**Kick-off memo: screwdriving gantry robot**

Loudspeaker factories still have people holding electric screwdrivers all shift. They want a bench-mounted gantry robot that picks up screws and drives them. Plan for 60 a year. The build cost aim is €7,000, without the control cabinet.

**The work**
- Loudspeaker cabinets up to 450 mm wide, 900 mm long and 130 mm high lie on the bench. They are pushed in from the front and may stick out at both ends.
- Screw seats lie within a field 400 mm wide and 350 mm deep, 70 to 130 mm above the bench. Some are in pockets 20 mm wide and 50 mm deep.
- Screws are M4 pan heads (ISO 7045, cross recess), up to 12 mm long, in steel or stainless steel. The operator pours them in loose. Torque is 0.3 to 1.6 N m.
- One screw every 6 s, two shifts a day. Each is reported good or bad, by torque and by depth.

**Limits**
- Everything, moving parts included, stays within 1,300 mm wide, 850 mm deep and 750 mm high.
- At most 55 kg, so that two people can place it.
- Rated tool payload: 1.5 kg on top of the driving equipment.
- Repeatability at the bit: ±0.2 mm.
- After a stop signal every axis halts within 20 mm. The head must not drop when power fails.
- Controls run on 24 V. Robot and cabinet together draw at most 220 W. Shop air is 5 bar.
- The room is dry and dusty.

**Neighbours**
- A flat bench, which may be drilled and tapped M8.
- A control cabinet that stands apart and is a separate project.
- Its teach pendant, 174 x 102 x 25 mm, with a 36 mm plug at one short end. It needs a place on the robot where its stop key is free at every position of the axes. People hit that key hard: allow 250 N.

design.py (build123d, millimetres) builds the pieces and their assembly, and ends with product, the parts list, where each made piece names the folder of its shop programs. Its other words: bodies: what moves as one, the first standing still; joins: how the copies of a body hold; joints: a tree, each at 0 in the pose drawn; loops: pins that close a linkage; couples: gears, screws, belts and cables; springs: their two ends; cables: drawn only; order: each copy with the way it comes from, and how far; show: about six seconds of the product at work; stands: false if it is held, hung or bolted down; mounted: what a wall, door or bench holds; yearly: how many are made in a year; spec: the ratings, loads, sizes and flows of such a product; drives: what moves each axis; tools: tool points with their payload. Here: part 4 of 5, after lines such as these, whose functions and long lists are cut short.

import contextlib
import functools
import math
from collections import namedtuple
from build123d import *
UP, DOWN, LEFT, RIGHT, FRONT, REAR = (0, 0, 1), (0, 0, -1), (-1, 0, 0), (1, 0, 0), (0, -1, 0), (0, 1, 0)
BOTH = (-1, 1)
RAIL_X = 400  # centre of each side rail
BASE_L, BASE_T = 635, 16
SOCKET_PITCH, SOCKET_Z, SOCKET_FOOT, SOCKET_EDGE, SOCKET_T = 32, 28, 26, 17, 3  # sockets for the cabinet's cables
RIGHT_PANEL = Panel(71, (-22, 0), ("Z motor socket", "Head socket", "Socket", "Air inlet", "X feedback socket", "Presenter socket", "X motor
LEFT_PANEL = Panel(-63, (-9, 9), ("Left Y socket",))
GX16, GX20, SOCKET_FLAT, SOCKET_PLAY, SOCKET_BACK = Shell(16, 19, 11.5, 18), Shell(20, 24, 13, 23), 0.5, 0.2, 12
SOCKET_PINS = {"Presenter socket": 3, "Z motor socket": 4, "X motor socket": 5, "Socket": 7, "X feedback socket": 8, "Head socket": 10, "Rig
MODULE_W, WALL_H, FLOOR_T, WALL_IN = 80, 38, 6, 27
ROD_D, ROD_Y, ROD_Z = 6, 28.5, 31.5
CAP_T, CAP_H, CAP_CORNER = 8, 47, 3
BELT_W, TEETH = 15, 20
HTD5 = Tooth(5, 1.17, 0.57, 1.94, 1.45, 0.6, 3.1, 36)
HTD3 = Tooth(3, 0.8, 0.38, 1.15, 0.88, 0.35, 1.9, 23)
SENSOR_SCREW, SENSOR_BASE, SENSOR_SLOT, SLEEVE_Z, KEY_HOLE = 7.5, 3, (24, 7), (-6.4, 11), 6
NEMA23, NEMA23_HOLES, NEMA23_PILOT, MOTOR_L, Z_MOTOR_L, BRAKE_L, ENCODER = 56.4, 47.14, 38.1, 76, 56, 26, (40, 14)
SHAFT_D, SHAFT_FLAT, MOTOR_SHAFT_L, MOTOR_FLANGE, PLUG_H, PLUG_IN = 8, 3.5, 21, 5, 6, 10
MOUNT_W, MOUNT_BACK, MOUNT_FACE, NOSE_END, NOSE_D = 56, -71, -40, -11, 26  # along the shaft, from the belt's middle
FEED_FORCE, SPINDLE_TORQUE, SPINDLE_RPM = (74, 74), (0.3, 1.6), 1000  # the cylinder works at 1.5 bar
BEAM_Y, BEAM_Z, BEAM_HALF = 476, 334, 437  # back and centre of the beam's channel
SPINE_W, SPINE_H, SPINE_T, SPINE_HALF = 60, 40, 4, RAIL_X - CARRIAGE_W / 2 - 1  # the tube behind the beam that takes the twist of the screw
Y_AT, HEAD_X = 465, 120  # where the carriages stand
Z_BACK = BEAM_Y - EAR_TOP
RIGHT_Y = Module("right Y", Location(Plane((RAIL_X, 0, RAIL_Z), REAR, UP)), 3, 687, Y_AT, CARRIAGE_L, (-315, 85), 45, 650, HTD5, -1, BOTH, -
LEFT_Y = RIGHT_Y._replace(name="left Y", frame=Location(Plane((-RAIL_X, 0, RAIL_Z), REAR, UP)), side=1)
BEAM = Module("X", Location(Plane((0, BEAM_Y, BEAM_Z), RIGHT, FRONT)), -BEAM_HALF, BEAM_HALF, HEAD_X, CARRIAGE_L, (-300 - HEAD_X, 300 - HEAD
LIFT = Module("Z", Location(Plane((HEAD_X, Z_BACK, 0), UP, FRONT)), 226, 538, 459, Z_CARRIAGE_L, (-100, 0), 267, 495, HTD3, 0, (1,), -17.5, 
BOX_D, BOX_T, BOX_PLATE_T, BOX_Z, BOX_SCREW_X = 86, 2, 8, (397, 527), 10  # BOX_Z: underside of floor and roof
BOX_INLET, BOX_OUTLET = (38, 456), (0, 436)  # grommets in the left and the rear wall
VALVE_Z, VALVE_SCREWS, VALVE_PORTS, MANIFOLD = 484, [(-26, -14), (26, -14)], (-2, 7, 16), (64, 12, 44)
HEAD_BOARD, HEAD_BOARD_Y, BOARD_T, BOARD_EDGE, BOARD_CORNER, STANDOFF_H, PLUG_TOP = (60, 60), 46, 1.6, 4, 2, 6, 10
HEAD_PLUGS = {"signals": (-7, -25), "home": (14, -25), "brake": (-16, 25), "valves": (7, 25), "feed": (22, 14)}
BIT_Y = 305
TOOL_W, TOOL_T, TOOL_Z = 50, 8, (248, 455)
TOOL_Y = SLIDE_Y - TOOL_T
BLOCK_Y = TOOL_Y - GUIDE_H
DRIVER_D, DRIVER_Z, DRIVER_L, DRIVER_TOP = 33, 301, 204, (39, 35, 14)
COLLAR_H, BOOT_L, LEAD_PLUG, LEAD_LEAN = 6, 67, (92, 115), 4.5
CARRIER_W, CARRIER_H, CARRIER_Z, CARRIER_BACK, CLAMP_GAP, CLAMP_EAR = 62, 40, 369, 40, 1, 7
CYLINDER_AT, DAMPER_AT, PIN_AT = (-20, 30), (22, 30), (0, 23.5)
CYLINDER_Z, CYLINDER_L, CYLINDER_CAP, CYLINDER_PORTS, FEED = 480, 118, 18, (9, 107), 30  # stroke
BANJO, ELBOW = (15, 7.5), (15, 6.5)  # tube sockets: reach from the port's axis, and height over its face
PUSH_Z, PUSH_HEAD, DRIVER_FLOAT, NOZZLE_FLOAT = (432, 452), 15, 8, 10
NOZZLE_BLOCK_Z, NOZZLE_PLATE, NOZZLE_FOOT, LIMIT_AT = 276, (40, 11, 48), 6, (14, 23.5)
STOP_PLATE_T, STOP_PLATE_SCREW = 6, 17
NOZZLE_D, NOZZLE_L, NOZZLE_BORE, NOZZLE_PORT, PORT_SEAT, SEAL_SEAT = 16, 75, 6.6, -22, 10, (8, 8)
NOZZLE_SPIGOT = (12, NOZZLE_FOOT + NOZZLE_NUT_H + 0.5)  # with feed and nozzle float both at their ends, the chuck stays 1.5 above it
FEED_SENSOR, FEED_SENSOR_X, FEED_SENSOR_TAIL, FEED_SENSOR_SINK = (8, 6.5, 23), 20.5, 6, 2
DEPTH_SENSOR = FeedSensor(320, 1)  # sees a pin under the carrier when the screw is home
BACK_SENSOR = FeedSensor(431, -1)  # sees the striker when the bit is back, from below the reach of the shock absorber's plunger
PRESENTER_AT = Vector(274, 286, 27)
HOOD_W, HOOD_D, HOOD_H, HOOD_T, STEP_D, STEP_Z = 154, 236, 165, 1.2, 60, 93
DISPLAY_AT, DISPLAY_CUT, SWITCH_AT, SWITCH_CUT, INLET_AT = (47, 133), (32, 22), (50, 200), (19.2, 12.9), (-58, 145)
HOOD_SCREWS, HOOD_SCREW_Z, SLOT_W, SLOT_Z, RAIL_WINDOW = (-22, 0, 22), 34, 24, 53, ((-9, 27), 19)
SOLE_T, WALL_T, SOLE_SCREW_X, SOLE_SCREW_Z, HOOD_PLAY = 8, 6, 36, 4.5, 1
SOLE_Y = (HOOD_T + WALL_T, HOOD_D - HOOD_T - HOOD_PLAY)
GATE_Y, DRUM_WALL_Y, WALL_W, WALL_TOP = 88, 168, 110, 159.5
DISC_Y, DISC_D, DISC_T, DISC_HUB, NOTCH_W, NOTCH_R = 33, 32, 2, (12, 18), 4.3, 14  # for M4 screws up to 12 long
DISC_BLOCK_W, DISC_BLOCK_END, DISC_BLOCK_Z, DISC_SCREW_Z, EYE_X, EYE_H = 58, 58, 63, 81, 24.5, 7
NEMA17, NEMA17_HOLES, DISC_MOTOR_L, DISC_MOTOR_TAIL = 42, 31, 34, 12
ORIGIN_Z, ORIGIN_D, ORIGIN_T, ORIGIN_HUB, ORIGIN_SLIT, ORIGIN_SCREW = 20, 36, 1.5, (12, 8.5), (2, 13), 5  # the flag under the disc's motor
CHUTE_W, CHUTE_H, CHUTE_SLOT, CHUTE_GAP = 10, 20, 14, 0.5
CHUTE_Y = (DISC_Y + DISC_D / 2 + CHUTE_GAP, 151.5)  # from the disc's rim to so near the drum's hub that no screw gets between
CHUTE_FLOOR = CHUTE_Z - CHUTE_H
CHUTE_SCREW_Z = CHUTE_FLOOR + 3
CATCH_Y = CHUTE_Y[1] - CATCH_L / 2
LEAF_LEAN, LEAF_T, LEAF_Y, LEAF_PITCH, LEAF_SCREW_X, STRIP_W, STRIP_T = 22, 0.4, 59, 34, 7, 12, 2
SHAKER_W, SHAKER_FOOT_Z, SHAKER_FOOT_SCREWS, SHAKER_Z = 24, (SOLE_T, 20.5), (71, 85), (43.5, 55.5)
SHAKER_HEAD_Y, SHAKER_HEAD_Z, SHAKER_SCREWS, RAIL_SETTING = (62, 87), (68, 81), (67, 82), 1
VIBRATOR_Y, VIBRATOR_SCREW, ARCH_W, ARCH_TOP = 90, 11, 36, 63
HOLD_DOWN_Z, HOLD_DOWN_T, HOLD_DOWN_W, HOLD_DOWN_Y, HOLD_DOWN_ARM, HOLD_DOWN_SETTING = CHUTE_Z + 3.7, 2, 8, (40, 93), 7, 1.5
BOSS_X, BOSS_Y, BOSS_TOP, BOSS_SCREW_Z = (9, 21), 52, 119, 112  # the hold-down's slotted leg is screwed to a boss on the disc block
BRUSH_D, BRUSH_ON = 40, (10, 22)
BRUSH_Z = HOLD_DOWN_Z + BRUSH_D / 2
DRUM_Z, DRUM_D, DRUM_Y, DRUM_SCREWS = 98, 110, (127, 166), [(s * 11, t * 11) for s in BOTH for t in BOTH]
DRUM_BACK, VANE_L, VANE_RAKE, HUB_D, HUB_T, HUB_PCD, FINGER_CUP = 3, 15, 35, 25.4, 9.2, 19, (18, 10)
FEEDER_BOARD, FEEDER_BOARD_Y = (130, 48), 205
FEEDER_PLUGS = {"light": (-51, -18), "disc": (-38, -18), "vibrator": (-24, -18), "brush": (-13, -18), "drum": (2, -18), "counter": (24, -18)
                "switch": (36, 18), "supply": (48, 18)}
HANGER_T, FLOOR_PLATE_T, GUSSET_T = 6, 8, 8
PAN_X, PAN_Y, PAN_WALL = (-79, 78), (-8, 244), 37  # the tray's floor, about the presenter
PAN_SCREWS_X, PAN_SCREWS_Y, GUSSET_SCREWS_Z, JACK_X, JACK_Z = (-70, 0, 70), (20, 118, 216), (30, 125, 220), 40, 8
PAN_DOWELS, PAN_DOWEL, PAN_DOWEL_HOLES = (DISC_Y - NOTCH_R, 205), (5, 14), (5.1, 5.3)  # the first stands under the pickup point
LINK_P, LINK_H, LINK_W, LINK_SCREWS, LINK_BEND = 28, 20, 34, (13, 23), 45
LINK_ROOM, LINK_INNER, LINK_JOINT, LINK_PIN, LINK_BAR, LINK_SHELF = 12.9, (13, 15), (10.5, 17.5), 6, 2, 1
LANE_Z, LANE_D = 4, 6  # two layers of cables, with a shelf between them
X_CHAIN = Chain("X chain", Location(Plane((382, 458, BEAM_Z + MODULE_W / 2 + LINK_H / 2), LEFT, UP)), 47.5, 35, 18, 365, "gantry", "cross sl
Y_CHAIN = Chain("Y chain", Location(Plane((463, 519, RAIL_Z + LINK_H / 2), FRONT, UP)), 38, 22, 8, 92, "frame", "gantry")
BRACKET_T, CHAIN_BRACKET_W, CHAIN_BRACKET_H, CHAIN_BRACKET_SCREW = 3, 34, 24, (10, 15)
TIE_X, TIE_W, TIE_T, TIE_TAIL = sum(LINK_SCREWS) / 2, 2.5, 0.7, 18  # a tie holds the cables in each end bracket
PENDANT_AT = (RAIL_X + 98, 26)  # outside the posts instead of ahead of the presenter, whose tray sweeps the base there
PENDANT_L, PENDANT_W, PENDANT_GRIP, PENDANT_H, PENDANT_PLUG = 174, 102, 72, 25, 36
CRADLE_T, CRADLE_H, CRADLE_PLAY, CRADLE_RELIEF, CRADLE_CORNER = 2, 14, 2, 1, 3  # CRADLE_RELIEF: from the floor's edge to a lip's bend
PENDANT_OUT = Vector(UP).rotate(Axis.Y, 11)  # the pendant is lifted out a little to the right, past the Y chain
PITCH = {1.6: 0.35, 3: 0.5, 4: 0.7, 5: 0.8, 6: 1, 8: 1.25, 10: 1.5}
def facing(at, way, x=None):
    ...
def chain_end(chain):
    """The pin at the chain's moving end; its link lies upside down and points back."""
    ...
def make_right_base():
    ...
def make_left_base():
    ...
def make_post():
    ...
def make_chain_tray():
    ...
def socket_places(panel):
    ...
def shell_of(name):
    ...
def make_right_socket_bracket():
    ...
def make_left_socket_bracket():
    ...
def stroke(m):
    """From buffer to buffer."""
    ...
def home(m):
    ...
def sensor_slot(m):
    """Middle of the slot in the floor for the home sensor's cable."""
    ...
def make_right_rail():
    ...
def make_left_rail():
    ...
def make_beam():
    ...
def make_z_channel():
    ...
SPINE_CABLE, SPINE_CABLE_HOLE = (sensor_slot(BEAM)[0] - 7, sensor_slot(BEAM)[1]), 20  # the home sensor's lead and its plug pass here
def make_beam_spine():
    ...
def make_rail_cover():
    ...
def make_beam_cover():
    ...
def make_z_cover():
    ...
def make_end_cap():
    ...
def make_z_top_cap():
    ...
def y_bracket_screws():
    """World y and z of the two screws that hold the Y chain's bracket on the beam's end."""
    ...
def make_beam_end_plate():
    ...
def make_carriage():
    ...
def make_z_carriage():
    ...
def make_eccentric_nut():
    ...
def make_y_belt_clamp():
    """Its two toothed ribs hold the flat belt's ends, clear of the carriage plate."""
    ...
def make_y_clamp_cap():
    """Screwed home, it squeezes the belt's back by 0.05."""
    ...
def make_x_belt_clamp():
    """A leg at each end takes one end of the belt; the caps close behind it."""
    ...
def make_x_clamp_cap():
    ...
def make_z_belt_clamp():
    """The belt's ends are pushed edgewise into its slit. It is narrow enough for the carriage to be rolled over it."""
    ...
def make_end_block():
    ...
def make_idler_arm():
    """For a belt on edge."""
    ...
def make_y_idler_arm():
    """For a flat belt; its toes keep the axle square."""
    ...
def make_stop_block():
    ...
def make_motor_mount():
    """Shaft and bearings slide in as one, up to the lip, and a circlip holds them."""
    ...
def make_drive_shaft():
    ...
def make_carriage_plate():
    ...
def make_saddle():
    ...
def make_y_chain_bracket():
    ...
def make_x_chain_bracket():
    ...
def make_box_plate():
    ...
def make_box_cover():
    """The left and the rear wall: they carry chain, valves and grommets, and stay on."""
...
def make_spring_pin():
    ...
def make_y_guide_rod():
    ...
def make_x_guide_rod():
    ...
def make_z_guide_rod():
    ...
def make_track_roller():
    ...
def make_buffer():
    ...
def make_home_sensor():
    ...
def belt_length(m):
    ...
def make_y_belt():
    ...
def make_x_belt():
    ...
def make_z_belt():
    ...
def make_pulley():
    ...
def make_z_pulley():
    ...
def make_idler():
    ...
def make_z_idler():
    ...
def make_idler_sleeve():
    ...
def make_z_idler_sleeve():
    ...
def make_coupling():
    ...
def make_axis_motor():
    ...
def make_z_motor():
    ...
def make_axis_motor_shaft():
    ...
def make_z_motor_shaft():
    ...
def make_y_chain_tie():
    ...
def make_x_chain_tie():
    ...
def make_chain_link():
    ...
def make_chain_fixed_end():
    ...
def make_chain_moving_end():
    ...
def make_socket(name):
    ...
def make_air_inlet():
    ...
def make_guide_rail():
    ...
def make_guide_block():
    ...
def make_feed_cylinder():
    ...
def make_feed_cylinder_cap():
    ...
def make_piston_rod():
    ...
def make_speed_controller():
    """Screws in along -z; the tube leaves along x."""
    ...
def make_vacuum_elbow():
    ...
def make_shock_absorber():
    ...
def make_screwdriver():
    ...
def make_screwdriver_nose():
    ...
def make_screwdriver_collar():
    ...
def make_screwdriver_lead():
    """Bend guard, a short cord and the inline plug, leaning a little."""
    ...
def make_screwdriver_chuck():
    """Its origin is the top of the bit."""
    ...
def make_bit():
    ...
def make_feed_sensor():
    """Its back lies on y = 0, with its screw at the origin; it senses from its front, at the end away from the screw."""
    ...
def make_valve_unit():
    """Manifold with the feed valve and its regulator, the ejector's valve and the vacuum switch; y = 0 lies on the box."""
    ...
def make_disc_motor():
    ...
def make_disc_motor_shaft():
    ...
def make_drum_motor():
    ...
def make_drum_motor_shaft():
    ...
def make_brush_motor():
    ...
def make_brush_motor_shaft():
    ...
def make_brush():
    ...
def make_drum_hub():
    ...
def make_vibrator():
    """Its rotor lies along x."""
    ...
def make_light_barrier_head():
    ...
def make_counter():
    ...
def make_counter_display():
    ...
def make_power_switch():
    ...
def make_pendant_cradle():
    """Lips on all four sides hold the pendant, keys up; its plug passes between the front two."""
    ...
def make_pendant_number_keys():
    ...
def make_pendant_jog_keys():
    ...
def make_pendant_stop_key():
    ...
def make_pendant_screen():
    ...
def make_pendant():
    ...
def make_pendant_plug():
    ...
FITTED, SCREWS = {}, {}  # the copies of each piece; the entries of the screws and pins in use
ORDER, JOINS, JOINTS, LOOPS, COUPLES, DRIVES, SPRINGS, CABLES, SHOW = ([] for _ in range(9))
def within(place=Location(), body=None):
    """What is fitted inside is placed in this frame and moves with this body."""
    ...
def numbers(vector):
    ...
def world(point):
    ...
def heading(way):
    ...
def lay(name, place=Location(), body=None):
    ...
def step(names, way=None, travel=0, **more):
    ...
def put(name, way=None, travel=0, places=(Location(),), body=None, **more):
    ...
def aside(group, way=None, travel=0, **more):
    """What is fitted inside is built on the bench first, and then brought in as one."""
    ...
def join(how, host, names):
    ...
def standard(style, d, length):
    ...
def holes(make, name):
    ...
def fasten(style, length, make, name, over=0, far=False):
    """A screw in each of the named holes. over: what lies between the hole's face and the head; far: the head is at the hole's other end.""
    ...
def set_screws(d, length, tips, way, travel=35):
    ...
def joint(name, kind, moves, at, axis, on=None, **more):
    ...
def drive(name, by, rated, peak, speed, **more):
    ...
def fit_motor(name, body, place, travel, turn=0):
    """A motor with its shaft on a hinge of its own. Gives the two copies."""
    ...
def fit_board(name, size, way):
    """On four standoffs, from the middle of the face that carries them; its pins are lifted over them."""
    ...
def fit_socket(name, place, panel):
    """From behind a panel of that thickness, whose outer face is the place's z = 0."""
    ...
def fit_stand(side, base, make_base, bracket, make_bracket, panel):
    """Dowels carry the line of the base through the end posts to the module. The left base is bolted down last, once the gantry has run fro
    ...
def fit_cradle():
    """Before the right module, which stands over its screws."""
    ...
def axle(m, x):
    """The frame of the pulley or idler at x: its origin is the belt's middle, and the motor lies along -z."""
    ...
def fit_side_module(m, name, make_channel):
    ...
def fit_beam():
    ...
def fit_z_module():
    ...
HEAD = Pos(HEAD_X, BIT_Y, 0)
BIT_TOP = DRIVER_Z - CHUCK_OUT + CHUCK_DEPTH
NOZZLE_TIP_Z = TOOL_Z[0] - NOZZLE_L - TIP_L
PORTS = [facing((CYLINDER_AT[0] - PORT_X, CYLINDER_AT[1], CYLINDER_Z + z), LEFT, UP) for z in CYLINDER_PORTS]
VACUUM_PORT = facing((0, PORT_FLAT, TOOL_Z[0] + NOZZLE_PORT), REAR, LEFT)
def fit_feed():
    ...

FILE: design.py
def fit_nozzle_slide():
    with within(Pos(0, 0, TOOL_Z[0]), "nozzle"):
        (spring,) = put("Nozzle spring", DOWN, 130, [Pos(*PIN_AT, NOZZLE_PLATE[2])])
        SPRINGS.append({"copy": spring, "from": ["nozzle", world((*PIN_AT, NOZZLE_PLATE[2]))], "to": ["driver", world((*PIN_AT, CARRIER_Z - TOOL_Z[0]))]})
        put("Nozzle bracket", DOWN, 80)
        fasten("Cap screw", 10, make_nozzle_bracket, "block")
        with within(body="lift"):
            put("Stop plate", DOWN, 20)
            fasten("Cap screw", 12, make_stop_plate, "tool plate")
        put("Limit screw", DOWN, 35, [facing((*LIMIT_AT, -STOP_PLATE_T - NOZZLE_FLOAT), DOWN)])
        put("Nozzle nut", UP, 20, [Pos(0, 0, NOZZLE_FOOT)])
        joint("nozzle float", "slide", "nozzle", (0, BLOCK_Y, NOZZLE_BLOCK_Z - TOOL_Z[0]), UP, "lift", range=[0, NOZZLE_FLOAT])


def fit_screwdriver():
    top = DRIVER_Z + DRIVER_L
    with within(body="driver"):
        unit = [lay("Screwdriver"), lay("Screwdriver chuck", Pos(0, 0, BIT_TOP), "bit"), lay("Screwdriver nose"), lay("Screwdriver collar", Pos(0, 0, top)), lay("Screwdriver lead", Pos(0, 0, top + COLLAR_H))]
        step(unit, FRONT, 60)
        with within(Pos(0, 0, CARRIER_Z)):
            join("clamp", put("Driver clamp", FRONT, 30)[0], unit[:1])
            fasten("Cap screw", 16, make_driver_clamp, "carrier")
        join("snap", unit[1], put("Bit", DOWN, BIT_TOP - NOZZLE_TIP_Z + 5, [Pos(0, 0, BIT_TOP)], "bit"))  # the chuck's ball catch
        joint("spindle", "hinge", "bit", (0, 0, BIT_TOP), DOWN)
        drive("spindle", unit[:2], *SPINDLE_TORQUE, SPINDLE_RPM * 6)


def fit_nozzle():
    """It goes up over the bit, which centres it, and is tightened with the feed out."""
    with within(Pos(0, 0, TOOL_Z[0]), "nozzle"), aside("nozzle", DOWN, NOZZLE_L + 20):
        (body,) = put("Nozzle body")
        join("press", body, put("Bush", UP, 20, [Pos(0, 0, NOZZLE_SPIGOT[1])]))
        put("Nozzle tip", DOWN, 20, [Pos(0, 0, -NOZZLE_L)])
        put("Vacuum elbow", REAR, 15, [Pos(0, 0, -TOOL_Z[0]) * VACUUM_PORT])


# ---- Presenter ----


def fit_shaker():
    put("Rail shaker")
    put("Vibrator", DOWN, 20, [facing((0, VIBRATOR_Y, SHAKER_Z[0]), DOWN, RIGHT)])
    fasten("Cap screw", 8, make_rail_shaker, "vibrator", over=3)
    for seat in LEAF_SEATS:
        with within(seat):
            put("Leaf spring", UP, 10)
            if seat is LEAF_SEATS[0]:
                with within(seat.inverse()):
                    put("Shaker foot", REAR, 50)
            for y in STRIP_Y:
                with within(Pos(0, y, LEAF_T)):
                    put("Leaf strip", UP, 10)
                    fasten("Cap screw", 8, make_leaf_strip, "leaf")


def fit_gate():
    put("Gate wall")
    axis = facing((0, GATE_Y, BRUSH_Z), REAR, RIGHT)
    motor = fit_motor("Brush motor", "brush", axis, 40)
    fasten("Cap screw", 8, make_gate_wall, "brush motor")
    with within(axis, "brush"):
        put("Brush", UP, 70)
        set_screws(3, 4, [(1, 0, sum(BRUSH_ON) / 2)], RIGHT)
    drive("brush", motor, 0.03, 0.1, 1200)
    put("Hopper", REAR, 70)
    fasten("Cap screw", 8, make_hopper, "wall")


def fit_rail():
    with aside("feed rail with plates", REAR, CHUTE_Y[1] - CHUTE_Y[0]):
        put("Feed rail")
        for turn in (0, 180):
            with within(Pos(0, CATCH_Y, CHUTE_FLOOR) * Rot(0, 0, turn) * Pos(CHUTE_W / 2, 0, 0)):
                put("Catch plate", RIGHT, 20)
                fasten("Button screw", 5, make_catch_plate, "rail")
    set_screws(4, 8, [(CHUTE_W / 2, y, CHUTE_SCREW_Z) for y in SHAKER_SCREWS], RIGHT)


def fit_presenter():
    put("Presenter base")
    with aside("shaker", UP, 20):
        fit_shaker()
    fasten("Countersunk screw", 16, make_presenter_base, "shaker")
    with aside("gate", REAR, 160):
        fit_gate()
    fasten("Countersunk screw", 16, make_presenter_base, "gate wall")
    fit_rail()
    with aside("drum", REAR, 120):
        put("Drum wall")
        motor = fit_motor("Drum motor", "drum", facing((0, DRUM_WALL_Y + WALL_T, DRUM_Z), FRONT, RIGHT), 35)
        fasten("Countersunk screw", 10, make_drum_wall, "motor")
        hub = DRUM_Y[1] - DRUM_Y[0] - DRUM_BACK - HUB_T
        with within(facing((0, DRUM_Y[0], DRUM_Z), REAR, RIGHT), "drum"):
            with aside("drum with hub", DOWN, 30):
                put("Drum")
                put("Drum hub", DOWN, 50, [Pos(0, 0, hub)])
                fasten("Countersunk screw", 10, make_drum, "hub")
            set_screws(3, 8, [(2.5, 0, hub + HUB_T / 2)], RIGHT, 12)
        drive("drum", motor, 0.7, 2, 210)
    fasten("Countersunk screw", 16, make_presenter_base, "drum wall")
    with within(Pos(0, FEEDER_BOARD_Y, SOLE_T)):
        fit_board("Feeder board", FEEDER_BOARD, REAR)
    with aside("escapement", FRONT, 70):
        put("Disc block")
        motor = fit_motor("Disc motor", "disc", facing((0, DISC_Y, DISC_BLOCK_Z), UP, FRONT), 35)
        fasten("Cap screw", 30, make_disc_block, "motor")
        with within(body="disc"):
            put("Index disc", UP, 30, [Pos(0, DISC_Y, STEP_Z)])
            set_screws(3, 4, [(0, DISC_Y - 2, DISC_SCREW_Z)], FRONT)
            put("Origin flag", DOWN, 20, [facing((0, DISC_Y, ORIGIN_Z - ORIGIN_T / 2), DOWN, LEFT)])
            set_screws(3, 4, [(0, DISC_Y - 2, ORIGIN_Z - ORIGIN_T / 2 + ORIGIN_SCREW)], FRONT)
        drive("disc", motor, 0.13, 0.26, 720)
        with aside("front wall with sensor", FRONT, 25):
            put("Front wall")
            put("Home sensor", REAR, 20, [facing((0, SOLE_Y[0], ORIGIN_Z), REAR, RIGHT)])
            fasten("Button screw", 8, make_front_wall, "sensor", over=SENSOR_BASE)
        fasten("Countersunk screw", 12, make_front_wall, "disc block")
    fasten("Countersunk screw", 16, make_front_wall, "sole")
    put("Hold down", FRONT, 60)
    put(standard("Button screw", 3, 8), FRONT, 20, [facing((sum(BOSS_X) / 2, BOSS_Y - HOLD_DOWN_T, BOSS_SCREW_Z), FRONT)])
    put("Light barrier head", UP, 20, [facing(b.at, UP, (-b.at.X, 0, 0)) for b in holes(make_disc_block, "eyes")])
    fasten("Cap screw", 12, make_disc_block, "eyes", over=EYE_H)
    with aside("hood", UP, HOOD_H + 10):
        sides = put("Hood side", places=[Pos(s * (HOOD_W - HOOD_T) / 2, 0, 0) for s in BOTH])
        (front,), (face,), (rear,) = put("Hood front", FRONT, 70), put("Hood face", UP, 80), put("Hood rear", REAR, 70)
        for sheet in (front, face, rear):
            join("weld", sheet, sides)
        panel = facing((DISPLAY_AT[0], STEP_D, DISPLAY_AT[1]), FRONT, RIGHT)
        counter = [lay("Counter", panel), lay("Counter display", panel)]
        step(counter, FRONT, 30)
        join("snap", face, counter[:1])
        join("glue", counter[0], counter[1:])  # the counter comes with its window bonded in
        join("snap", rear, put("Power switch", UP, 30, [Pos(*SWITCH_AT, HOOD_H)]))
        fit_socket("Presenter socket", INLET, HOOD_T)
    fasten("Button screw", 6, make_hood_front, "wall")
    put(standard("Cap screw", 3, 10), REAR, 20, [facing((s * SOLE_SCREW_X, SOLE_Y[1], SOLE_SCREW_Z), REAR) for s in BOTH])


def fit_tray():
    join("press", put("Tray floor")[0], put(standard("Pin", *PAN_DOWEL), UP, 20, [Pos(0, y, -FLOOR_PLATE_T) for y in PAN_DOWELS]))
    for name, make, way in (("Tray side", make_tray_side, LEFT), ("Tray front", make_tray_front, FRONT), ("Gusset", make_gusset, REAR), ("Hanger plate", make_hanger_plate, RIGHT)):
        put(name, way, 20)
        fasten("Countersunk screw", 16, make, "floor")
    fasten("Countersunk screw", 16, make_hanger_plate, "gusset")
    for make in (make_tray_side, make_hanger_plate):
        fasten("Countersunk screw", 16, make, "front")


def hang_presenter():
    """Two dowels put the pickup point under the bit, and the two front screws clamp. Slacken those, and the presenter lifts out."""
    with aside("tray", LEFT, 60):
        fit_tray()
    fasten("Countersunk screw", 14, make_hanger_plate, "carriage")
    with aside("presenter", path=[[0, 0, PAN_WALL], [0, -300, 0]]):
        fit_presenter()
    set_screws(5, 16, [(s * JACK_X, 0, JACK_Z) for s in BOTH], FRONT)
    join("rests", "Hopper-1", put("Lid", UP, 15))


# ---- Cable chains ----


def chain_pins(chain, reach):
    """Every pin of a chain whose moving pin stands at reach: a lower run, a half circle and an upper run."""
    r = chain.radius

    def along(bend, s):
        turn = min(max(s - bend, 0) / r, math.pi)
        return min(s, bend) + r * math.sin(turn) - max(s - bend - math.pi * r, 0), r - r * math.cos(turn)

    bend = (chain.links * LINK_P - math.pi * r + reach) / 2
    for _ in range(8):
        pins, s = [(0, 0)], 0
        for _ in range(chain.links):
            s += LINK_P
            for _ in range(6):
                s += LINK_P - math.dist(along(bend, s), pins[-1])
            pins.append(along(bend, s))
        bend += (reach - pins[-1][0]) / 2
    return pins


def link_angles(chain, reach):
    pins = chain_pins(chain, reach)
    return [math.degrees(math.atan2(abs(b[1] - a[1]), b[0] - a[0])) for a, b in zip(pins, pins[1:])]


def chain_bends(chain, reach):
    angles = link_angles(chain, reach)
    return [b - a for a, b in zip([0, *angles], angles)]


def chain_links(chain):
    """The place and the body of each link; those that never lift off belong to the body that they lie on."""
    pins, angles = chain_pins(chain, chain.reach), link_angles(chain, chain.reach)
    return [(chain.frame * Location((x, 0, z), (0, -a, 0)), chain.fixed if k < chain.still else f"{chain.name} {k + 1}") for k, ((x, z), a) in enumerate(zip(pins, angles))]


def fit_chain(chain):
    for name, place, body, way in (("Chain fixed end", chain.frame, chain.fixed, -1), ("Chain moving end", chain_end(chain), chain.moving, 1)):
        with within(place, body):
            (bracket,) = put(name, UP, 25)
            join("tie", bracket, put(f"{chain.name} tie", places=[Pos(way * TIE_X, 0, 0)], in_place="tied"))
            put(standard("Button screw", 3, 5), UP, 25, [Pos(way * x, 0, LINK_BAR - LINK_H / 2) for x in LINK_SCREWS])
    last = chain.fixed
    for (place, body), bend in zip(chain_links(chain), chain_bends(chain, chain.reach)):
        with within(place, body):
            put("Chain link", in_place="threaded")
            if body != last:
                joint(body, "hinge", body, (0, 0, 0), FRONT, last, range=[-round(bend, 3), round(LINK_BEND - bend, 3)], limp=True)
            last = body
    with within(chain_end(chain)):
        LOOPS.append({"between": [last, chain.moving], "at": world((0, 0, 0)), "axis": heading(REAR)})


def fit_chains():
    (y0, z), (y1, _) = y_bracket_screws()
    pin = chain_end(X_CHAIN).position
    with within(Pos(BEAM_HALF + CAP_T, (y0 + y1) / 2, z - CHAIN_BRACKET_SCREW[1]), Y_CHAIN.moving):
        put("Y chain bracket", RIGHT, 20)
        fasten("Button screw", 8, make_y_chain_bracket, "leg")
    with within(facing((HEAD_X - MODULE_W / 2, pin.Y, pin.Z + LINK_H / 2), UP, LEFT), X_CHAIN.moving):
        put("X chain bracket", RIGHT, 20)
        fasten("Cap screw", 30, make_x_chain_bracket, "leg")
    fit_chain(Y_CHAIN)
    fit_chain(X_CHAIN)
    with within(Pos(HEAD_X, Z_BACK, 0), LIFT.fixed):  # once the leads are plugged in
        put("Box lid", RIGHT, 20)
        fasten("Button screw", 8, make_box_lid, "plates")


# ---- Cables and tubes ----
# The cabinet stands apart, and holds the mains switch, the fuses and the earth; nothing above 36 V reaches the robot.
# Its rails, from 220 V; at work they draw about 100, 50 and 40 W of the 220 W:
#   36 V, 5 A    four stepper drivers of 3 A a phase: right Y, left Y, X, Z; each reaches its motor by a cable of 4 x 0.5 mm2
#   30 V, 2 A    the screwdriver's controller; a 6-core lead carries power, start and torque-reached
#   24 V, 3 A    motion board, pendant, home sensors, head board, Z brake (0.3 A, by the head's signal cable) and presenter
#   air, 5 bar   one tube to the valve unit: its ejector takes the full pressure, and its regulator gives 1.5 bar to the feed cylinder
# The X and Y drivers close their loops on the motors' encoders, which they feed with 5 V; a following error on one of them stops all axes.
# The stop circuit runs through the button on the cabinet, the red key on the pendant and two terminals for the user's guard or light curtain.
# It cuts both coils of the feed valve at once, and springs bring that valve to its closed centre.
# 0.2 s later a relay cuts the 36 V and the brake, which holds the head. Nothing starts again until it is reset.
# No two sockets have the same number of pins. Each Y motor shares its socket with its encoder and home sensor; the X encoder and home sensor share one.
# The head board switches the two coils of the feed valve and the one of the vacuum valve, and joins the brake, the Z home sensor, the vacuum switch and both feed sensors to the signal cable.
# X and Y move only with the bit back, and a screw is good only if the depth sensor is made when the clutch trips.
# The feeder board drives drum, brush, vibrator and disc, reads the origin sensor and the light barrier, feeds the counter, and reports a ready screw.
# No two sockets on a board are alike: they differ in series or in the number of pins, so no lead can be swapped.
# The feeder board limits the drum's current, and backs drum or disc off when one jams. The leads into the hood are long enough to lift it off and set it aside.
# The cables in the chains are of the TPE kind that bears a radius of 5 diameters; the tightest lies at 5.7.

BLACK = "black rubber"
LANES = [(y, z) for z in (-LANE_Z, LANE_Z) for y in (-9.3, -3.1, 3.1, 9.3)]
AIR_SOCKET = RIGHT_PANEL.sockets.index("Air inlet")
HEAD_LOOP = [("cross slide", (180, 500, 504)), ("cross slide", (217, 470, 527)), ("lift", (268, 400, 572)), ("lift", (252, 380, 614)), ("lift", (210, 365, 635)), ("lift", (163, 355, 637))]


def cable(d, *points, finish=BLACK):
    """points: (body, place) or (body, place, direction)."""
    places = [Vector(p[1]) for p in points]
    ways = [Vector(p[2]) if len(p) > 2 else places[min(k + 1, len(points) - 1)] - places[max(k - 1, 0)] for k, p in enumerate(points)]
    CABLES.append({"d": d, "finish": finish, "through": [[p[0], numbers(at), numbers(way.normalized())] for p, at, way in zip(points, places, ways)]})


def on(body, place, at, way=RIGHT):
    """A cable point given in a piece's frame."""
    with within(place):
        return body, world(at), heading(way)


def through_chain(chain, lane):
    links = chain_links(chain)
    inside = [on(body, place, (LINK_P / 2, *lane)) for place, body in links[chain.still - 1:]]
    return [on(chain.fixed, chain.frame, (-LINK_P - 4, *lane)), *inside, on(chain.moving, chain_end(chain), (4, *lane))]


def socket_back(side, k):
    panel = RIGHT_PANEL if side > 0 else LEFT_PANEL
    x, _, z = socket_places(panel)[k]
    return "frame", (side * RAIL_X + panel.x + x, BASE_L - SOCKET_T - SOCKET_BACK, BASE_T + z), FRONT


def to_gantry(k):
    """From socket k through the Y chain."""
    y, z = LANES[k]
    rise = on("frame", Y_CHAIN.frame, (-62 - z, y, -70), UP)
    return [socket_back(1, k), rise, *through_chain(Y_CHAIN, LANES[k]), on("gantry", chain_end(Y_CHAIN), (LINK_P + 12, y, z))]

def to_box(k, corner):
    """From socket k through both chains and the motor box's grommet."""
    y, z = LANES[k]
    turn = [on("gantry", chain_end(Y_CHAIN), (68 - y / 4, y, -34), DOWN), ("gantry", (BEAM_HALF + 14 + y / 2, X_CHAIN.frame.position.Y + 3 - y, BEAM_Z + 47), (-1, -0.35, 0.35))]
    inlet = "cross slide", (HEAD_X - MODULE_W / 2, Z_BACK + BOX_INLET[0] + 3.3 * corner[0], BOX_INLET[1] + 3.3 * corner[1]), RIGHT
    return [*to_gantry(k), *turn, *through_chain(X_CHAIN, (y, z)), on(X_CHAIN.moving, chain_end(X_CHAIN), (TIE_X + TIE_W, y, z)), inlet]


def into_module(m):
    """Through the slot in the floor to the home sensor."""
    x, y = sensor_slot(m)
    way = 1 if x < home(m) else -1
    return [on(m.fixed, m.frame, (x - way * 11, y, -12), (0.2 * way, 0, 1)), on(m.fixed, m.frame, (x, y, 3), (way, 0, 0.9)), on(m.fixed, m.frame, (home(m) - way * 11, y + 1, FLOOR_T + 1.7), (way, 0, 0))]


def motor_plug(m, face, length, turn):
    return on(m.fixed, m.frame * axle(m, m.drive) * Rot(0, 0, turn), (0, -NEMA23 / 2 - PLUG_H, face - length + PLUG_IN), REAR)


def encoder_plug(m, turn):
    return on(m.fixed, m.frame * axle(m, m.drive) * Rot(0, 0, turn), (0, -ENCODER[0] / 2, MOUNT_BACK - MOTOR_L - ENCODER[1] / 2), REAR)


def in_box(x, y, z, *way):
    return "cross slide", (HEAD_X + x, Z_BACK + y, z), *way


def head_loop(shift):
    return [(body, Vector(at) + shift) for body, at in HEAD_LOOP]


def in_presenter(x, y, z, *way):
    return "gantry", PRESENTER_AT + (x, y, z), *way


def head_plug(name, way=UP):
    x, y = HEAD_PLUGS[name]
    return in_box(x, HEAD_BOARD_Y + y, BOX_Z[0] + BOX_PLATE_T + STANDOFF_H + PLUG_TOP, way)


def feeder_plug(name, way=UP):
    x, y = FEEDER_PLUGS[name]
    return in_presenter(x, FEEDER_BOARD_Y + y, SOLE_T + STANDOFF_H + PLUG_TOP, way)


def slack(x, y):
    """A lead that hangs in a long S under the hood."""
    across = LEFT if x > 0 else RIGHT
    turns = ((0, 120, DOWN), (0, 74, DOWN), (10, 64, across), (20, 74, UP), (20, 116, UP), (30, 126, across), (40, 116, DOWN), (40, 70, DOWN))
    return [in_presenter(x - math.copysign(inward, x), y, z, way) for inward, z, way in turns]


def lay_cables():
    # Y motors, encoders and home sensors
    cable(6, socket_back(1, 7), ("frame", (494, 596, 160), (0.6, 0, 1)), ("frame", (520, 625, 178), (0.3, 1, 0)), motor_plug(RIGHT_Y, MOUNT_BACK, MOTOR_L, 0))
    cable(4, socket_back(1, 7), ("frame", (500, 598, 152), (1, 0, 0.6)), ("frame", (540, 628, 178), (0.3, 1, 0.2)), encoder_plug(RIGHT_Y, 0))
    cable(3, socket_back(1, 7), ("frame", (474, 601, 128), (-1, 0, -0.5)), ("frame", (440, 590, 135)), ("frame", (426, 588, 172)), *into_module(RIGHT_Y))
    cable(6, socket_back(-1, 0), ("frame", (-456, 598, 75), UP), ("frame", (-458, 600, 150), UP), ("frame", (-505, 625, 178), (-1, 0.8, 0)), motor_plug(LEFT_Y, MOUNT_BACK, MOTOR_L, 0))
    cable(4, socket_back(-1, 0), ("frame", (-461, 600, 75), UP), ("frame", (-463, 602, 146), UP), ("frame", (-525, 626, 172), (-1, 0.6, 0.1)), encoder_plug(LEFT_Y, 0))
    cable(3, socket_back(-1, 0), ("frame", (-451, 596, 75), UP), ("frame", (-450, 592, 175), UP), ("frame", (-425, 584, 198), RIGHT), *into_module(LEFT_Y))
    # X encoder, with a branch to the home sensor that lies behind the chain: sleeve, ferrite and inline plug; presenter; X motor
    fork = "gantry", (468, 530, 300), (0, 1, 0.3)
    fittings = {d: [("gantry", (x, 516, z), LEFT) for x in ends] for d, ends, z in ((10, (402, 380), 393), (15, (302, 284), 403), (9, (218, 196), 400))}
    behind = [on("gantry", BEAM.frame, (*SPINE_CABLE, z), UP) for z in (-SPINE_H - 4, -8)]
    cable(6, *to_gantry(4), fork, ("gantry", (470, 585, 318)), encoder_plug(BEAM, 90))
    cable(3, fork, ("gantry", (468, 530, 352), (0, -0.3, 1)), ("gantry", (440, 518, 386), (-1, 0, 0.3)), *sum(fittings.values(), []), ("gantry", (172, 524, 376), DOWN), ("gantry", (235, 545, 336), RIGHT), *behind, *into_module(BEAM)[1:])
    for d, ends in fittings.items():
        cable(d, *ends)
    cable(5, *to_gantry(5), ("gantry", (425, 536, 292), LEFT), ("gantry", (365, 542, 290), LEFT), ("gantry", (335, 556, 240), DOWN), in_presenter(20, 285, INLET_AT[1], LEFT), in_presenter(INLET_AT[0] + 25, 285, INLET_AT[1], LEFT),
          in_presenter(INLET_AT[0], HOOD_D - HOOD_T + GX16.length, INLET_AT[1], FRONT))
    cable(6, *to_gantry(6), ("gantry", (470, 565, 318)), motor_plug(BEAM, MOUNT_BACK, MOTOR_L, 90))
    # Z motor, head signals, brake, Z home sensor, valves, feed sensors
    cable(6, *to_box(0, (1, 1)), in_box(-8, Z_MOTOR_L - PLUG_IN, LIFT.drive - (NEMA23 + PLUG_H) / 2, RIGHT))
    cable(6, *to_box(1, (-1, -1)), head_plug("signals", DOWN))
    cable(3, head_plug("brake"), in_box(HEAD_PLUGS["brake"][0], Z_MOTOR_L + BRAKE_L / 2, LIFT.drive - 22, UP))
    cable(3, head_plug("home"), in_box(18, 12, 433, (0.3, -1, 0)), in_box(21.5, -2, 436, (0, -1, 0.9)), into_module(LIFT)[-1])
    cable(3.5, head_plug("valves"), in_box(3, BOX_D, BOX_OUTLET[1] + 4, REAR), in_box(10, 140, 478, UP), in_box(10, BOX_D + 34, VALVE_Z + 32, FRONT))
    for k, sensor in enumerate((DEPTH_SENSOR, BACK_SENSOR)):
        tail = sensor.z - sensor.way * FEED_SENSOR_TAIL / 2
        side = [("lift", (HEAD_X + x + 3 * k, BIT_Y + TOOL_Y + 5, height), DOWN) for x, height in ((6, 530), (35, 486), (35, tail + 19))]
        cable(2.5, head_plug("feed"), in_box(12, 70, 434), in_box(3 * k - 2, BOX_D, BOX_OUTLET[1] - 6, REAR), in_box(22, 118, 450, (0.4, 0, 1)), in_box(42, 108, 486), *head_loop((3 * k - 2, 2, -4)), ("lift", (128, 353, 612), DOWN), *side,
              on("lift", HEAD, (FEED_SENSOR_X + FEED_SENSOR[0] / 2, TOOL_Y - 3, tail), LEFT))
    cable(13, *head_loop((0, 0, 0)))  # the spiral wrap round the head's leads and tubes
    # air supply, screwdriver, both sides of the cylinder, vacuum
    cable(6, *to_box(AIR_SOCKET, (-1, 1)), in_box(-14, 46, 450), in_box(-4, BOX_D, BOX_OUTLET[1], REAR), in_box(-10, BOX_D + 28, VALVE_Z - MANIFOLD[2] / 2, UP))
    lean = Vector(UP).rotate(Axis.Y, LEAD_LEAN)
    plug = HEAD.position + (0, 0, DRIVER_Z + DRIVER_L + COLLAR_H) + lean * LEAD_PLUG[1]
    cable(5.5, *to_box(2, (1, -1)), in_box(-12, 54, 441), in_box(3, BOX_D, BOX_OUTLET[1] - 3, REAR), in_box(26, 116, 456, (0.4, 0, 1)), in_box(42, 105, 489), *head_loop((2, 0, -3))[:4], ("lift", (207, 368, 641)), ("lift", (186, 345, 657)), ("driver", (155, 317, 663)), ("driver", plug, -lean))
    outlets = [in_box(MANIFOLD[0] / 2 + 5, BOX_D + MANIFOLD[1] / 2, VALVE_Z + z, RIGHT) for z in VALVE_PORTS]
    sockets = [on("lift", HEAD * port, (BANJO[0], 0, BANJO[1]), LEFT) for port in PORTS]
    cable(4, outlets[0], *head_loop((0, -3, -2)), ("lift", (123, 338, 630)), ("lift", (90, 324, 607)), ("lift", (79, 321, 567)), sockets[0])
    cable(4, outlets[1], *head_loop((-2, -1, 2)), ("lift", (115, 342, 630)), sockets[1])
    cable(4, outlets[2], *head_loop((0, 3, 1)), ("lift", (123, 350, 630)), ("lift", (86, 351, 600)), ("lift", (79, 351, 500), DOWN), ("lift", (80, 351, 460), DOWN), ("lift", (91, 351, 400), DOWN), ("lift", (91, 351, 290), DOWN),
          ("nozzle", (88, 330, 239)), on("nozzle", HEAD * VACUUM_PORT, (ELBOW[0], 0, ELBOW[1]), LEFT), finish="clear")
    # inside the presenter: drum motor; supply, switch and counter, each with its slack; then along the walls to brush, vibrator, disc motor, origin sensor and light barrier
    cable(3, in_presenter(INLET_AT[0], HOOD_D - HOOD_T - SOCKET_BACK, INLET_AT[1], FRONT), *slack(-62, 205), in_presenter(10, 205, 50, RIGHT), feeder_plug("supply", DOWN))
    cable(2.5, feeder_plug("drum"), in_presenter(0, 222, DRUM_Z - 17, UP))
    cable(2.5, in_presenter(*SWITCH_AT, HOOD_H - 17, DOWN), *slack(64, 212), feeder_plug("switch", DOWN))
    cable(2.5, in_presenter(DISPLAY_AT[0], 70, DISPLAY_AT[1] - 11, DOWN), in_presenter(66, 82, 105, REAR), in_presenter(66, 170, 125, REAR), *slack(64, 192), feeder_plug("counter", DOWN))
    ends = {"brush": in_presenter(6, 70, BRUSH_Z, LEFT), "vibrator": in_presenter(15, VIBRATOR_Y - 5, SHAKER_Z[0] - 12, LEFT), "disc": in_presenter(NEMA17 / 2, DISC_Y, 36, LEFT), "origin": in_presenter(11, SOLE_Y[0] + 2, ORIGIN_Z, LEFT)}
    for k, (name, end) in enumerate(ends.items()):
        cable(2.5, feeder_plug(name), in_presenter(44, 184 + 2 * k, 44 - 3 * k, RIGHT), in_presenter(66, 160, 40 - 3 * k, FRONT), in_presenter(66, 90, 40 - 3 * k, FRONT), *[in_presenter(40, 76, 34, LEFT)] * (name == "vibrator"), end)
    for s, name, window in ((-1, "light", RAIL_WINDOW[0][0] + 2), (1, "eye", RAIL_WINDOW[0][1] - 3)):
        cable(2, feeder_plug(name), in_presenter(s * 70, 160, 48, FRONT), in_presenter(s * 70, 90, 48, FRONT), in_presenter(s * 40, 76, 92),
              in_presenter(window, 66, 101, FRONT), in_presenter(window, 54, 101, FRONT), in_presenter(s * EYE_X, DISC_Y - NOTCH_R + 7, STEP_Z + 3, FRONT))
    # the pendant's lead runs straight to the cabinet
    x, y = PENDANT_AT
    cable(6, ("pendant", (x, y - PENDANT_PLUG, BASE_T + CRADLE_T + PENDANT_H / 2), FRONT), ("pendant", (x - 12, y - 130, 3), (-0.1, -1, 0)))


# ---- One cycle: pick a screw, drive it, and come back ----


def travel_to(start, end, seconds, **more):
    count = math.ceil(max(abs(b - a) for a, b in zip(start, end)) / 7.5)
    for k in range(1, count + 1):
        x, y = (a + (b - a) * k / count for a, b in zip(start, end))
        move = {"X": x, "Y": y, **{name: a + (b - a) * k / count for name, (a, b) in more.items()}}
        for chain, moved in ((X_CHAIN, x), (Y_CHAIN, y)):
            bends = zip(chain_bends(chain, chain.reach - moved), chain_bends(chain, chain.reach))
            move.update({f"{chain.name} {n + 1}": now - drawn for n, (now, drawn) in enumerate(bends) if n >= chain.still})
        SHOW.append({"move": {name: round(value, 3) + 0.0 for name, value in move.items()}, "seconds": round(seconds / count, 3), "steady": True})


def plan_show():
    pick, work = (PRESENTER_AT.X - HEAD_X, 0), (-160, -80)
    down = PRESENTER_AT.Z + STEP_Z + 1 - NOZZLE_TIP_Z
    travel_to((0, 0), pick, 0.8, disc=(0, 90), drum=(0, 120), brush=(0, 720))
    SHOW.extend([{"move": {"Z": down}, "seconds": 0.4}, {"move": {"spindle": 180}, "seconds": 0.2}, {"move": {"Z": 0}, "seconds": 0.4}])
    travel_to(pick, work, 1.3, disc=(90, 180), drum=(120, 360), brush=(720, 2160))
    SHOW.extend([{"move": {"Z": LIFT.travel[0]}, "seconds": 0.6}, {"move": {"feed": FEED, "spindle": 1440}, "seconds": 0.9}, {"move": {"feed": 0, "Z": 0}, "seconds": 0.6}])
    travel_to(work, (0, 0), 0.8)


def assemble():
    fit_stand(1, "Right base", make_right_base, "Right socket bracket", make_right_socket_bracket, RIGHT_PANEL)
    fit_cradle()
    fit_stand(-1, "Left base", make_left_base, "Left socket bracket", make_left_socket_bracket, LEFT_PANEL)
    for axis, m in (("Y", RIGHT_Y), ("X", BEAM), ("Z", LIFT)):
        with within(m.frame, m.fixed):
            joint(axis, "slide", m.moving, (m.at, 0, ROD_Z), RIGHT, range=stroke(m))
    fit_side_module(RIGHT_Y, "Right rail", make_right_rail)
    fit_side_module(LEFT_Y, "Left rail", make_left_rail)
    fit_beam()
    fit_z_module()
    with within(Pos(PRESENTER_AT), "gantry"):
        hang_presenter()
    with within(HEAD, "lift"):
        fit_feed()
        fit_nozzle_slide()
        fit_screwdriver()
        fit_nozzle()
    fit_chains()
    with within(Pos(*PENDANT_AT, BASE_T + CRADLE_T), "pendant"):
        step([lay(name) for name in ("Pendant", "Pendant screen", "Pendant number keys", "Pendant jog keys", "Pendant stop key", "Pendant plug")], UP, 40)
        joint("pendant", "slide", "pendant", (0, PENDANT_L / 2, 0), PENDANT_OUT, "frame", range=[0, 60], loose=True)
    lay_cables()
    plan_show()


def copies(name, shape):
    return [copy.place * shape for copy in FITTED[name]]


if __name__ == "__main__":
    assemble()
    assembly = Compound(children=[
        *copies("Right base", make_right_base()),  # Right base
        *copies("Post", make_post()),  # Post
        *copies("Right socket bracket", make_right_socket_bracket()),  # Right socket bracket
        *copies("Z motor socket", make_socket("Z motor socket")),  # Z motor socket
        *copies("Socket nut", make_socket_nut()),  # Socket nut
        *copies("Head socket", make_socket("Head socket")),  # Head socket
        *copies("Socket", make_socket("Socket")),  # Socket
        *copies("Air inlet", make_air_inlet()),  # Air inlet
        *copies("X feedback socket", make_socket("X feedback socket")),  # X feedback socket
        *copies("Presenter socket", make_socket("Presenter socket")),  # Presenter socket
        *copies("X motor socket", make_socket("X motor socket")),  # X motor socket
        *copies("Right Y socket", make_socket("Right Y socket")),  # Right Y socket
        *copies("Large socket nut", make_large_socket_nut()),  # Large socket nut
        *copies("Pendant cradle", make_pendant_cradle()),  # Pendant cradle
        *copies("Left base", make_left_base()),  # Left base
        *copies("Left socket bracket", make_left_socket_bracket()),  # Left socket bracket
        *copies("Left Y socket", make_socket("Left Y socket")),  # Left Y socket
        *copies("Right rail", make_right_rail()),  # Right rail
        *copies("Y guide rod", make_y_guide_rod()),  # Y guide rod
        *copies("Home sensor", make_home_sensor()),  # Home sensor
        *copies("Chain tray", make_chain_tray()),  # Chain tray
        *copies("Carriage", make_carriage()),  # Carriage
        *copies("Eccentric nut", make_eccentric_nut()),  # Eccentric nut
        *copies("Roller washer", make_roller_washer()),  # Roller washer
        *copies("Track roller", make_track_roller()),  # Track roller
        *copies("Y belt clamp", make_y_belt_clamp()),  # Y belt clamp
        *copies("Y idler arm", make_y_idler_arm()),  # Y idler arm
        *copies("Idler sleeve", make_idler_sleeve()),  # Idler sleeve
        *copies("Idler", make_idler()),  # Idler
        *copies("End block", make_end_block()),  # End block
        *copies("Washer", make_washer()),  # Washer
        *copies("Motor mount", make_motor_mount()),  # Motor mount
        *copies("Drive shaft", make_drive_shaft()),  # Drive shaft
        *copies("Bearing inner ring", make_bearing_inner_ring()),  # Bearing inner ring
        *copies("Bearing outer ring", make_bearing_outer_ring()),  # Bearing outer ring
        *copies("Bore circlip", make_bore_circlip()),  # Bore circlip
        *copies("Coupling", make_coupling()),  # Coupling
        *copies("Pulley", make_pulley()),  # Pulley
        *copies("Axis motor", make_axis_motor()),  # Axis motor
        *copies("Axis motor shaft", make_axis_motor_shaft()),  # Axis motor shaft
        *copies("Stop block", make_stop_block()),  # Stop block
        *copies("Buffer", make_buffer()),  # Buffer
        *copies("Y belt", make_y_belt()),  # Y belt
        *copies("Y clamp cap", make_y_clamp_cap()),  # Y clamp cap
        *copies("End cap", make_end_cap()),  # End cap
        *copies("Rail cover", make_rail_cover()),  # Rail cover
        *copies("Carriage plate", make_carriage_plate()),  # Carriage plate
        *copies("Saddle", make_saddle()),  # Saddle
        *copies("Left rail", make_left_rail()),  # Left rail
        *copies("Beam", make_beam()),  # Beam
        *copies("X guide rod", make_x_guide_rod()),  # X guide rod
        *copies("Beam spine", make_beam_spine()),  # Beam spine
        *copies("Spine grommet", make_spine_grommet()),  # Spine grommet
        *copies("X belt clamp", make_x_belt_clamp()),  # X belt clamp
        *copies("Idler arm", make_idler_arm()),  # Idler arm
        *copies("X belt", make_x_belt()),  # X belt
        *copies("X clamp cap", make_x_clamp_cap()),  # X clamp cap
        *copies("Beam end plate", make_beam_end_plate()),  # Beam end plate
        *copies("Beam cover", make_beam_cover()),  # Beam cover
        *copies("Z channel", make_z_channel()),  # Z channel
        *copies("Z guide rod", make_z_guide_rod()),  # Z guide rod
        *copies("Box plate", make_box_plate()),  # Box plate
        *copies("Standoff", make_standoff()),  # Standoff
        *copies("Head board", make_head_board()),  # Head board
        *copies("Z motor", make_z_motor()),  # Z motor
        *copies("Z motor shaft", make_z_motor_shaft()),  # Z motor shaft
        *copies("Z pulley", make_z_pulley()),  # Z pulley
        *copies("Z idler sleeve", make_z_idler_sleeve()),  # Z idler sleeve
        *copies("Z idler", make_z_idler()),  # Z idler
        *copies("Z belt", make_z_belt()),  # Z belt
        *copies("Z belt clamp", make_z_belt_clamp()),  # Z belt clamp
        *copies("Z carriage", make_z_carriage()),  # Z carriage
        *copies("Box cover", make_box_cover()),  # Box cover
        *copies("Clinch nut", make_clinch_nut()),  # Clinch nut
        *copies("Box grommet", make_box_grommet()),  # Box grommet
        *copies("Valve unit", make_valve_unit()),  # Valve unit
        *copies("Z top cap", make_z_top_cap()),  # Z top cap
        *copies("Z cover", make_z_cover()),  # Z cover
        *copies("Tray floor", make_tray_floor()),  # Tray floor
        *copies("Tray side", make_tray_side()),  # Tray side
        *copies("Tray front", make_tray_front()),  # Tray front
        *copies("Gusset", make_gusset()),  # Gusset
        *copies("Hanger plate", make_hanger_plate()),  # Hanger plate
        *copies("Presenter base", make_presenter_base()),  # Presenter base
        *copies("Rail shaker", make_rail_shaker()),  # Rail shaker
        *copies("Vibrator", make_vibrator()),  # Vibrator
        *copies("Leaf spring", make_leaf_spring()),  # Leaf spring
        *copies("Shaker foot", make_shaker_foot()),  # Shaker foot
        *copies("Leaf strip", make_leaf_strip()),  # Leaf strip
        *copies("Gate wall", make_gate_wall()),  # Gate wall
        *copies("Brush motor", make_brush_motor()),  # Brush motor
        *copies("Brush motor shaft", make_brush_motor_shaft()),  # Brush motor shaft
        *copies("Brush", make_brush()),  # Brush
        *copies("Hopper", make_hopper()),  # Hopper
        *copies("Feed rail", make_feed_rail()),  # Feed rail
        *copies("Catch plate", make_catch_plate()),  # Catch plate
        *copies("Drum wall", make_drum_wall()),  # Drum wall
        *copies("Drum motor", make_drum_motor()),  # Drum motor
        *copies("Drum motor shaft", make_drum_motor_shaft()),  # Drum motor shaft
        *copies("Drum", make_drum()),  # Drum
        *copies("Drum hub", make_drum_hub()),  # Drum hub
        *copies("Feeder board", make_feeder_board()),  # Feeder board
        *copies("Disc block", make_disc_block()),  # Disc block
        *copies("Disc motor", make_disc_motor()),  # Disc motor
        *copies("Disc motor shaft", make_disc_motor_shaft()),  # Disc motor shaft
        *copies("Index disc", make_index_disc()),  # Index disc
        *copies("Origin flag", make_origin_flag()),  # Origin flag
        *copies("Front wall", make_front_wall()),  # Front wall
        *copies("Hold down", make_hold_down()),  # Hold down
        *copies("Light barrier head", make_light_barrier_head()),  # Light barrier head
        *copies("Hood side", make_hood_side()),  # Hood side
        *copies("Hood front", make_hood_front()),  # Hood front
        *copies("Hood face", make_hood_face()),  # Hood face
        *copies("Hood rear", make_hood_rear()),  # Hood rear
        *copies("Counter", make_counter()),  # Counter
        *copies("Counter display", make_counter_display()),  # Counter display
        *copies("Power switch", make_power_switch()),  # Power switch
        *copies("Lid", make_lid()),  # Lid
        *copies("Slide plate", make_slide_plate()),  # Slide plate
        *copies("Cylinder holder", make_cylinder_holder()),  # Cylinder holder
        *copies("Tool plate", make_tool_plate()),  # Tool plate
        *copies("Guide rail", make_guide_rail()),  # Guide rail
        *copies("Feed sensor", make_feed_sensor()),  # Feed sensor
        *copies("Guide block", make_guide_block()),  # Guide block
        *copies("Cylinder nut", make_cylinder_nut()),  # Cylinder nut
        *copies("Feed cylinder", make_feed_cylinder()),  # Feed cylinder
        *copies("Piston rod", make_piston_rod()),  # Piston rod
        *copies("Feed cylinder cap", make_feed_cylinder_cap()),  # Feed cylinder cap
        *copies("Speed controller", make_speed_controller()),  # Speed controller
        *copies("Shock absorber", make_shock_absorber()),  # Shock absorber
        *copies("Damper nut", make_damper_nut()),  # Damper nut
        *copies("Rod nut", make_rod_nut()),  # Rod nut
        *copies("Push rod", make_push_rod()),  # Push rod
        *copies("Driver spring", make_driver_spring()),  # Driver spring
        *copies("Driver carrier", make_driver_carrier()),  # Driver carrier
        *copies("Striker", make_striker()),  # Striker
        *copies("Spring pin", make_spring_pin()),  # Spring pin
        *copies("Lock nut", make_lock_nut()),  # Lock nut
        *copies("Nozzle spring", make_nozzle_spring()),  # Nozzle spring
        *copies("Nozzle bracket", make_nozzle_bracket()),  # Nozzle bracket
        *copies("Stop plate", make_stop_plate()),  # Stop plate
        *copies("Limit screw", make_limit_screw()),  # Limit screw
        *copies("Nozzle nut", make_nozzle_nut()),  # Nozzle nut
        *copies("Screwdriver", make_screwdriver()),  # Screwdriver
        *copies("Screwdriver chuck", make_screwdriver_chuck()),  # Screwdriver chuck
        *copies("Screwdriver nose", make_screwdriver_nose()),  # Screwdriver nose
        *copies("Screwdriver collar", make_screwdriver_collar()),  # Screwdriver collar
        *copies("Screwdriver lead", make_screwdriver_lead()),  # Screwdriver lead
        *copies("Driver clamp", make_driver_clamp()),  # Driver clamp
        *copies("Bit", make_bit()),  # Bit
        *copies("Nozzle body", make_nozzle_body()),  # Nozzle body
        *copies("Bush", make_bush()),  # Bush
        *copies("Nozzle tip", make_nozzle_tip()),  # Nozzle tip
        *copies("Vacuum elbow", make_vacuum_elbow()),  # Vacuum elbow
        *copies("Y chain bracket", make_y_chain_bracket()),  # Y chain bracket
        *copies("X chain bracket", make_x_chain_bracket()),  # X chain bracket
        *copies("Chain fixed end", make_chain_fixed_end()),  # Chain fixed end
        *copies("Y chain tie", make_y_chain_tie()),  # Y chain tie
        *copies("Chain moving end", make_chain_moving_end()),  # Chain moving end
        *copies("Chain link", make_chain_link()),  # Chain link
        *copies("X chain tie", make_x_chain_tie()),  # X chain tie
        *copies("Box lid", make_box_lid()),  # Box lid
        *copies("Pendant", make_pendant()),  # Pendant
        *copies("Pendant screen", make_pendant_screen()),  # Pendant screen
        *copies("Pendant number keys", make_pendant_number_keys()),  # Pendant number keys
        *copies("Pendant jog keys", make_pendant_jog_keys()),  # Pendant jog keys
        *copies("Pendant stop key", make_pendant_stop_key()),  # Pendant stop key
        *copies("Pendant plug", make_pendant_plug()),  # Pendant plug
        *copies("Button screw M3x5 with thread lock", make_button_screw(3, 5)),  # Button screw M3x5 with thread lock
        *copies("Button screw M3x6", make_button_screw(3, 6)),  # Button screw M3x6
        *copies("Button screw M3x8", make_button_screw(3, 8)),  # Button screw M3x8
        *copies("Button screw M3x12", make_button_screw(3, 12)),  # Button screw M3x12
        *copies("Button screw M3x16", make_button_screw(3, 16)),  # Button screw M3x16
        *copies("Button screw M4x8 with thread lock", make_button_screw(4, 8)),  # Button screw M4x8 with thread lock
        *copies("Button screw M4x12", make_button_screw(4, 12)),  # Button screw M4x12
        *copies("Button screw M5x16 with thread lock", make_button_screw(5, 16)),  # Button screw M5x16 with thread lock
        *copies("Button screw M6x16 with thread lock", make_button_screw(6, 16)),  # Button screw M6x16 with thread lock
        *copies("Button screw M6x25 with thread lock", make_button_screw(6, 25)),  # Button screw M6x25 with thread lock
        *copies("Cap screw M1.6x8", make_cap_screw(1.6, 8)),  # Cap screw M1.6x8
        *copies("Cap screw M3x8 with thread lock", make_cap_screw(3, 8)),  # Cap screw M3x8 with thread lock
        *copies("Cap screw M3x10", make_cap_screw(3, 10)),  # Cap screw M3x10
        *copies("Cap screw M3x12", make_cap_screw(3, 12)),  # Cap screw M3x12
        *copies("Cap screw M3x30 with thread lock", make_cap_screw(3, 30)),  # Cap screw M3x30 with thread lock
        *copies("Cap screw M4x10 with thread lock", make_cap_screw(4, 10)),  # Cap screw M4x10 with thread lock
        *copies("Cap screw M4x12", make_cap_screw(4, 12)),  # Cap screw M4x12
        *copies("Cap screw M4x16", make_cap_screw(4, 16)),  # Cap screw M4x16
        *copies("Cap screw M4x20 with thread lock", make_cap_screw(4, 20)),  # Cap screw M4x20 with thread lock
        *copies("Cap screw M4x30", make_cap_screw(4, 30)),  # Cap screw M4x30

        *copies("Cap screw M5x10", make_cap_screw(5, 10)),  # Cap screw M5x10
        *copies("Cap screw M5x12 with thread lock", make_cap_screw(5, 12)),  # Cap screw M5x12 with thread lock
        *copies("Cap screw M5x14", make_cap_screw(5, 14)),  # Cap screw M5x14
        *copies("Cap screw M5x30", make_cap_screw(5, 30)),  # Cap screw M5x30
        *copies("Cap screw M6x20", make_cap_screw(6, 20)),  # Cap screw M6x20
        *copies("Cap screw M6x25", make_cap_screw(6, 25)),  # Cap screw M6x25
        *copies("Cap screw M6x30", make_cap_screw(6, 30)),  # Cap screw M6x30
        *copies("Countersunk screw M3x10 with thread lock", make_countersunk_screw(3, 10)),  # Countersunk screw M3x10 with thread lock
        *copies("Countersunk screw M3x12", make_countersunk_screw(3, 12)),  # Countersunk screw M3x12
        *copies("Countersunk screw M3x16", make_countersunk_screw(3, 16)),  # Countersunk screw M3x16
        *copies("Countersunk screw M4x14", make_countersunk_screw(4, 14)),  # Countersunk screw M4x14
        *copies("Pin 3x24", make_pin(3, 24)),  # Pin 3x24
        *copies("Pin 3x30", make_pin(3, 30)),  # Pin 3x30
        *copies("Pin 5x14", make_pin(5, 14)),  # Pin 5x14
        *copies("Pin 5x20", make_pin(5, 20)),  # Pin 5x20
        *copies("Set screw M3x4 with thread lock", make_set_screw(3, 4)),  # Set screw M3x4 with thread lock
        *copies("Set screw M3x8 with thread lock", make_set_screw(3, 8)),  # Set screw M3x8 with thread lock
        *copies("Set screw M4x4 with thread lock", make_set_screw(4, 4)),  # Set screw M4x4 with thread lock
        *copies("Set screw M4x5 with thread lock", make_set_screw(4, 5)),  # Set screw M4x5 with thread lock
        *copies("Set screw M4x8 with thread lock", make_set_screw(4, 8)),  # Set screw M4x8 with thread lock
        *copies("Set screw M5x16 with thread lock", make_set_screw(5, 16)),  # Set screw M5x16 with thread lock
    ])

SILVER, BLUE, CREAM, STEEL = "#dcdee0 anodised aluminium", "#3f86dc anodised aluminium", "#e6e3da paint", "stainless steel"
DARK = "#1d1d1f plastic"


def made(names, material="aluminium 6061-T6", finish=SILVER, **more):
    return {name: {"folder": name.lower().replace(" ", "_"), "material": material, "finish": finish, **more} for name in names.split(", ")}


def bought(name, material, finish, grams=None, *threads, **more):
    return {"bought": name, "material": material, "finish": finish, **({"grams": grams} if grams else {}), **({"threads": list(threads)} if threads else {}), **more}


def thread(male, d, start, way, length, pitch=None):
    return {"male": male, "d": d, "pitch": pitch or PITCH[d], "from": list(start), "to": numbers(Vector(start) + Vector(way) * length)}


def belt_name(m):
    return f"open timing belt HTD {m.tooth.pitch}M, {belt_length(m)} long, {BELT_W} wide, steel cords"


def socket_entry(name):
    shell = shell_of(name)
    return bought(f"circular panel socket GX{shell.thread}, {SOCKET_PINS[name]} pins, 5 A", "zinc", "nickel", 12 if shell is GX16 else 20, thread(True, shell.thread, (0, 0, 0), UP, shell.length, 1))


AXIS_MOTOR, Z_MOTOR = "NEMA 23 closed-loop stepper motor 56 x 76, 3 A, 1.9 N m, with 1000-line encoder", "NEMA 23 stepper motor 56 x 56, 3 A, 1.2 N m, with 24 V spring brake 1 N m"
DISC_MOTOR, DRUM_MOTOR, BRUSH_MOTOR = "NEMA 17 stepper motor 42 x 34, 0.4 A, 0.26 N m, double shaft", "centre-shaft gear motor 37 x 54, 24 V 3 W, 35 rpm, 0.7 N m, suppressed", "micro gear motor N20, 12 V, 200 rpm, long shaft, suppressed by chokes and capacitors"
SCREWDRIVER, CYLINDER = "inline electric screwdriver: gear motor 30 V 48 W, 1000 rpm, shut-off clutch 0.3 to 1.6 N m", f"round air cylinder, bore 25, stroke {FEED}, double acting"
PENDANT, COUNTER = "teach pendant 24 V 3 W, with screen, keys and a stop key with two break contacts", "panel counter module 5 V"
IDLERS = {tooth: f"toothed idler HTD {tooth.pitch}M, {TEETH} teeth, with ball bearings" for tooth in (HTD5, HTD3)}

PIECES = {
    **made("Right base, Left base, Post, Beam end plate, Motor mount, Carriage plate, Saddle, Box plate"),
    **made("Y belt clamp, Y clamp cap, X belt clamp, Z belt clamp, End block, Idler arm, Y idler arm, Stop block"),
    **made("Slide plate, Tool plate, Driver carrier, Driver clamp, Nozzle bracket, Stop plate, Hanger plate, Gusset, Tray floor, Tray front, Tray side"),
    **made("Presenter base, Front wall, Gate wall, Drum wall, Disc block, Rail shaker, Shaker foot, Origin flag"),
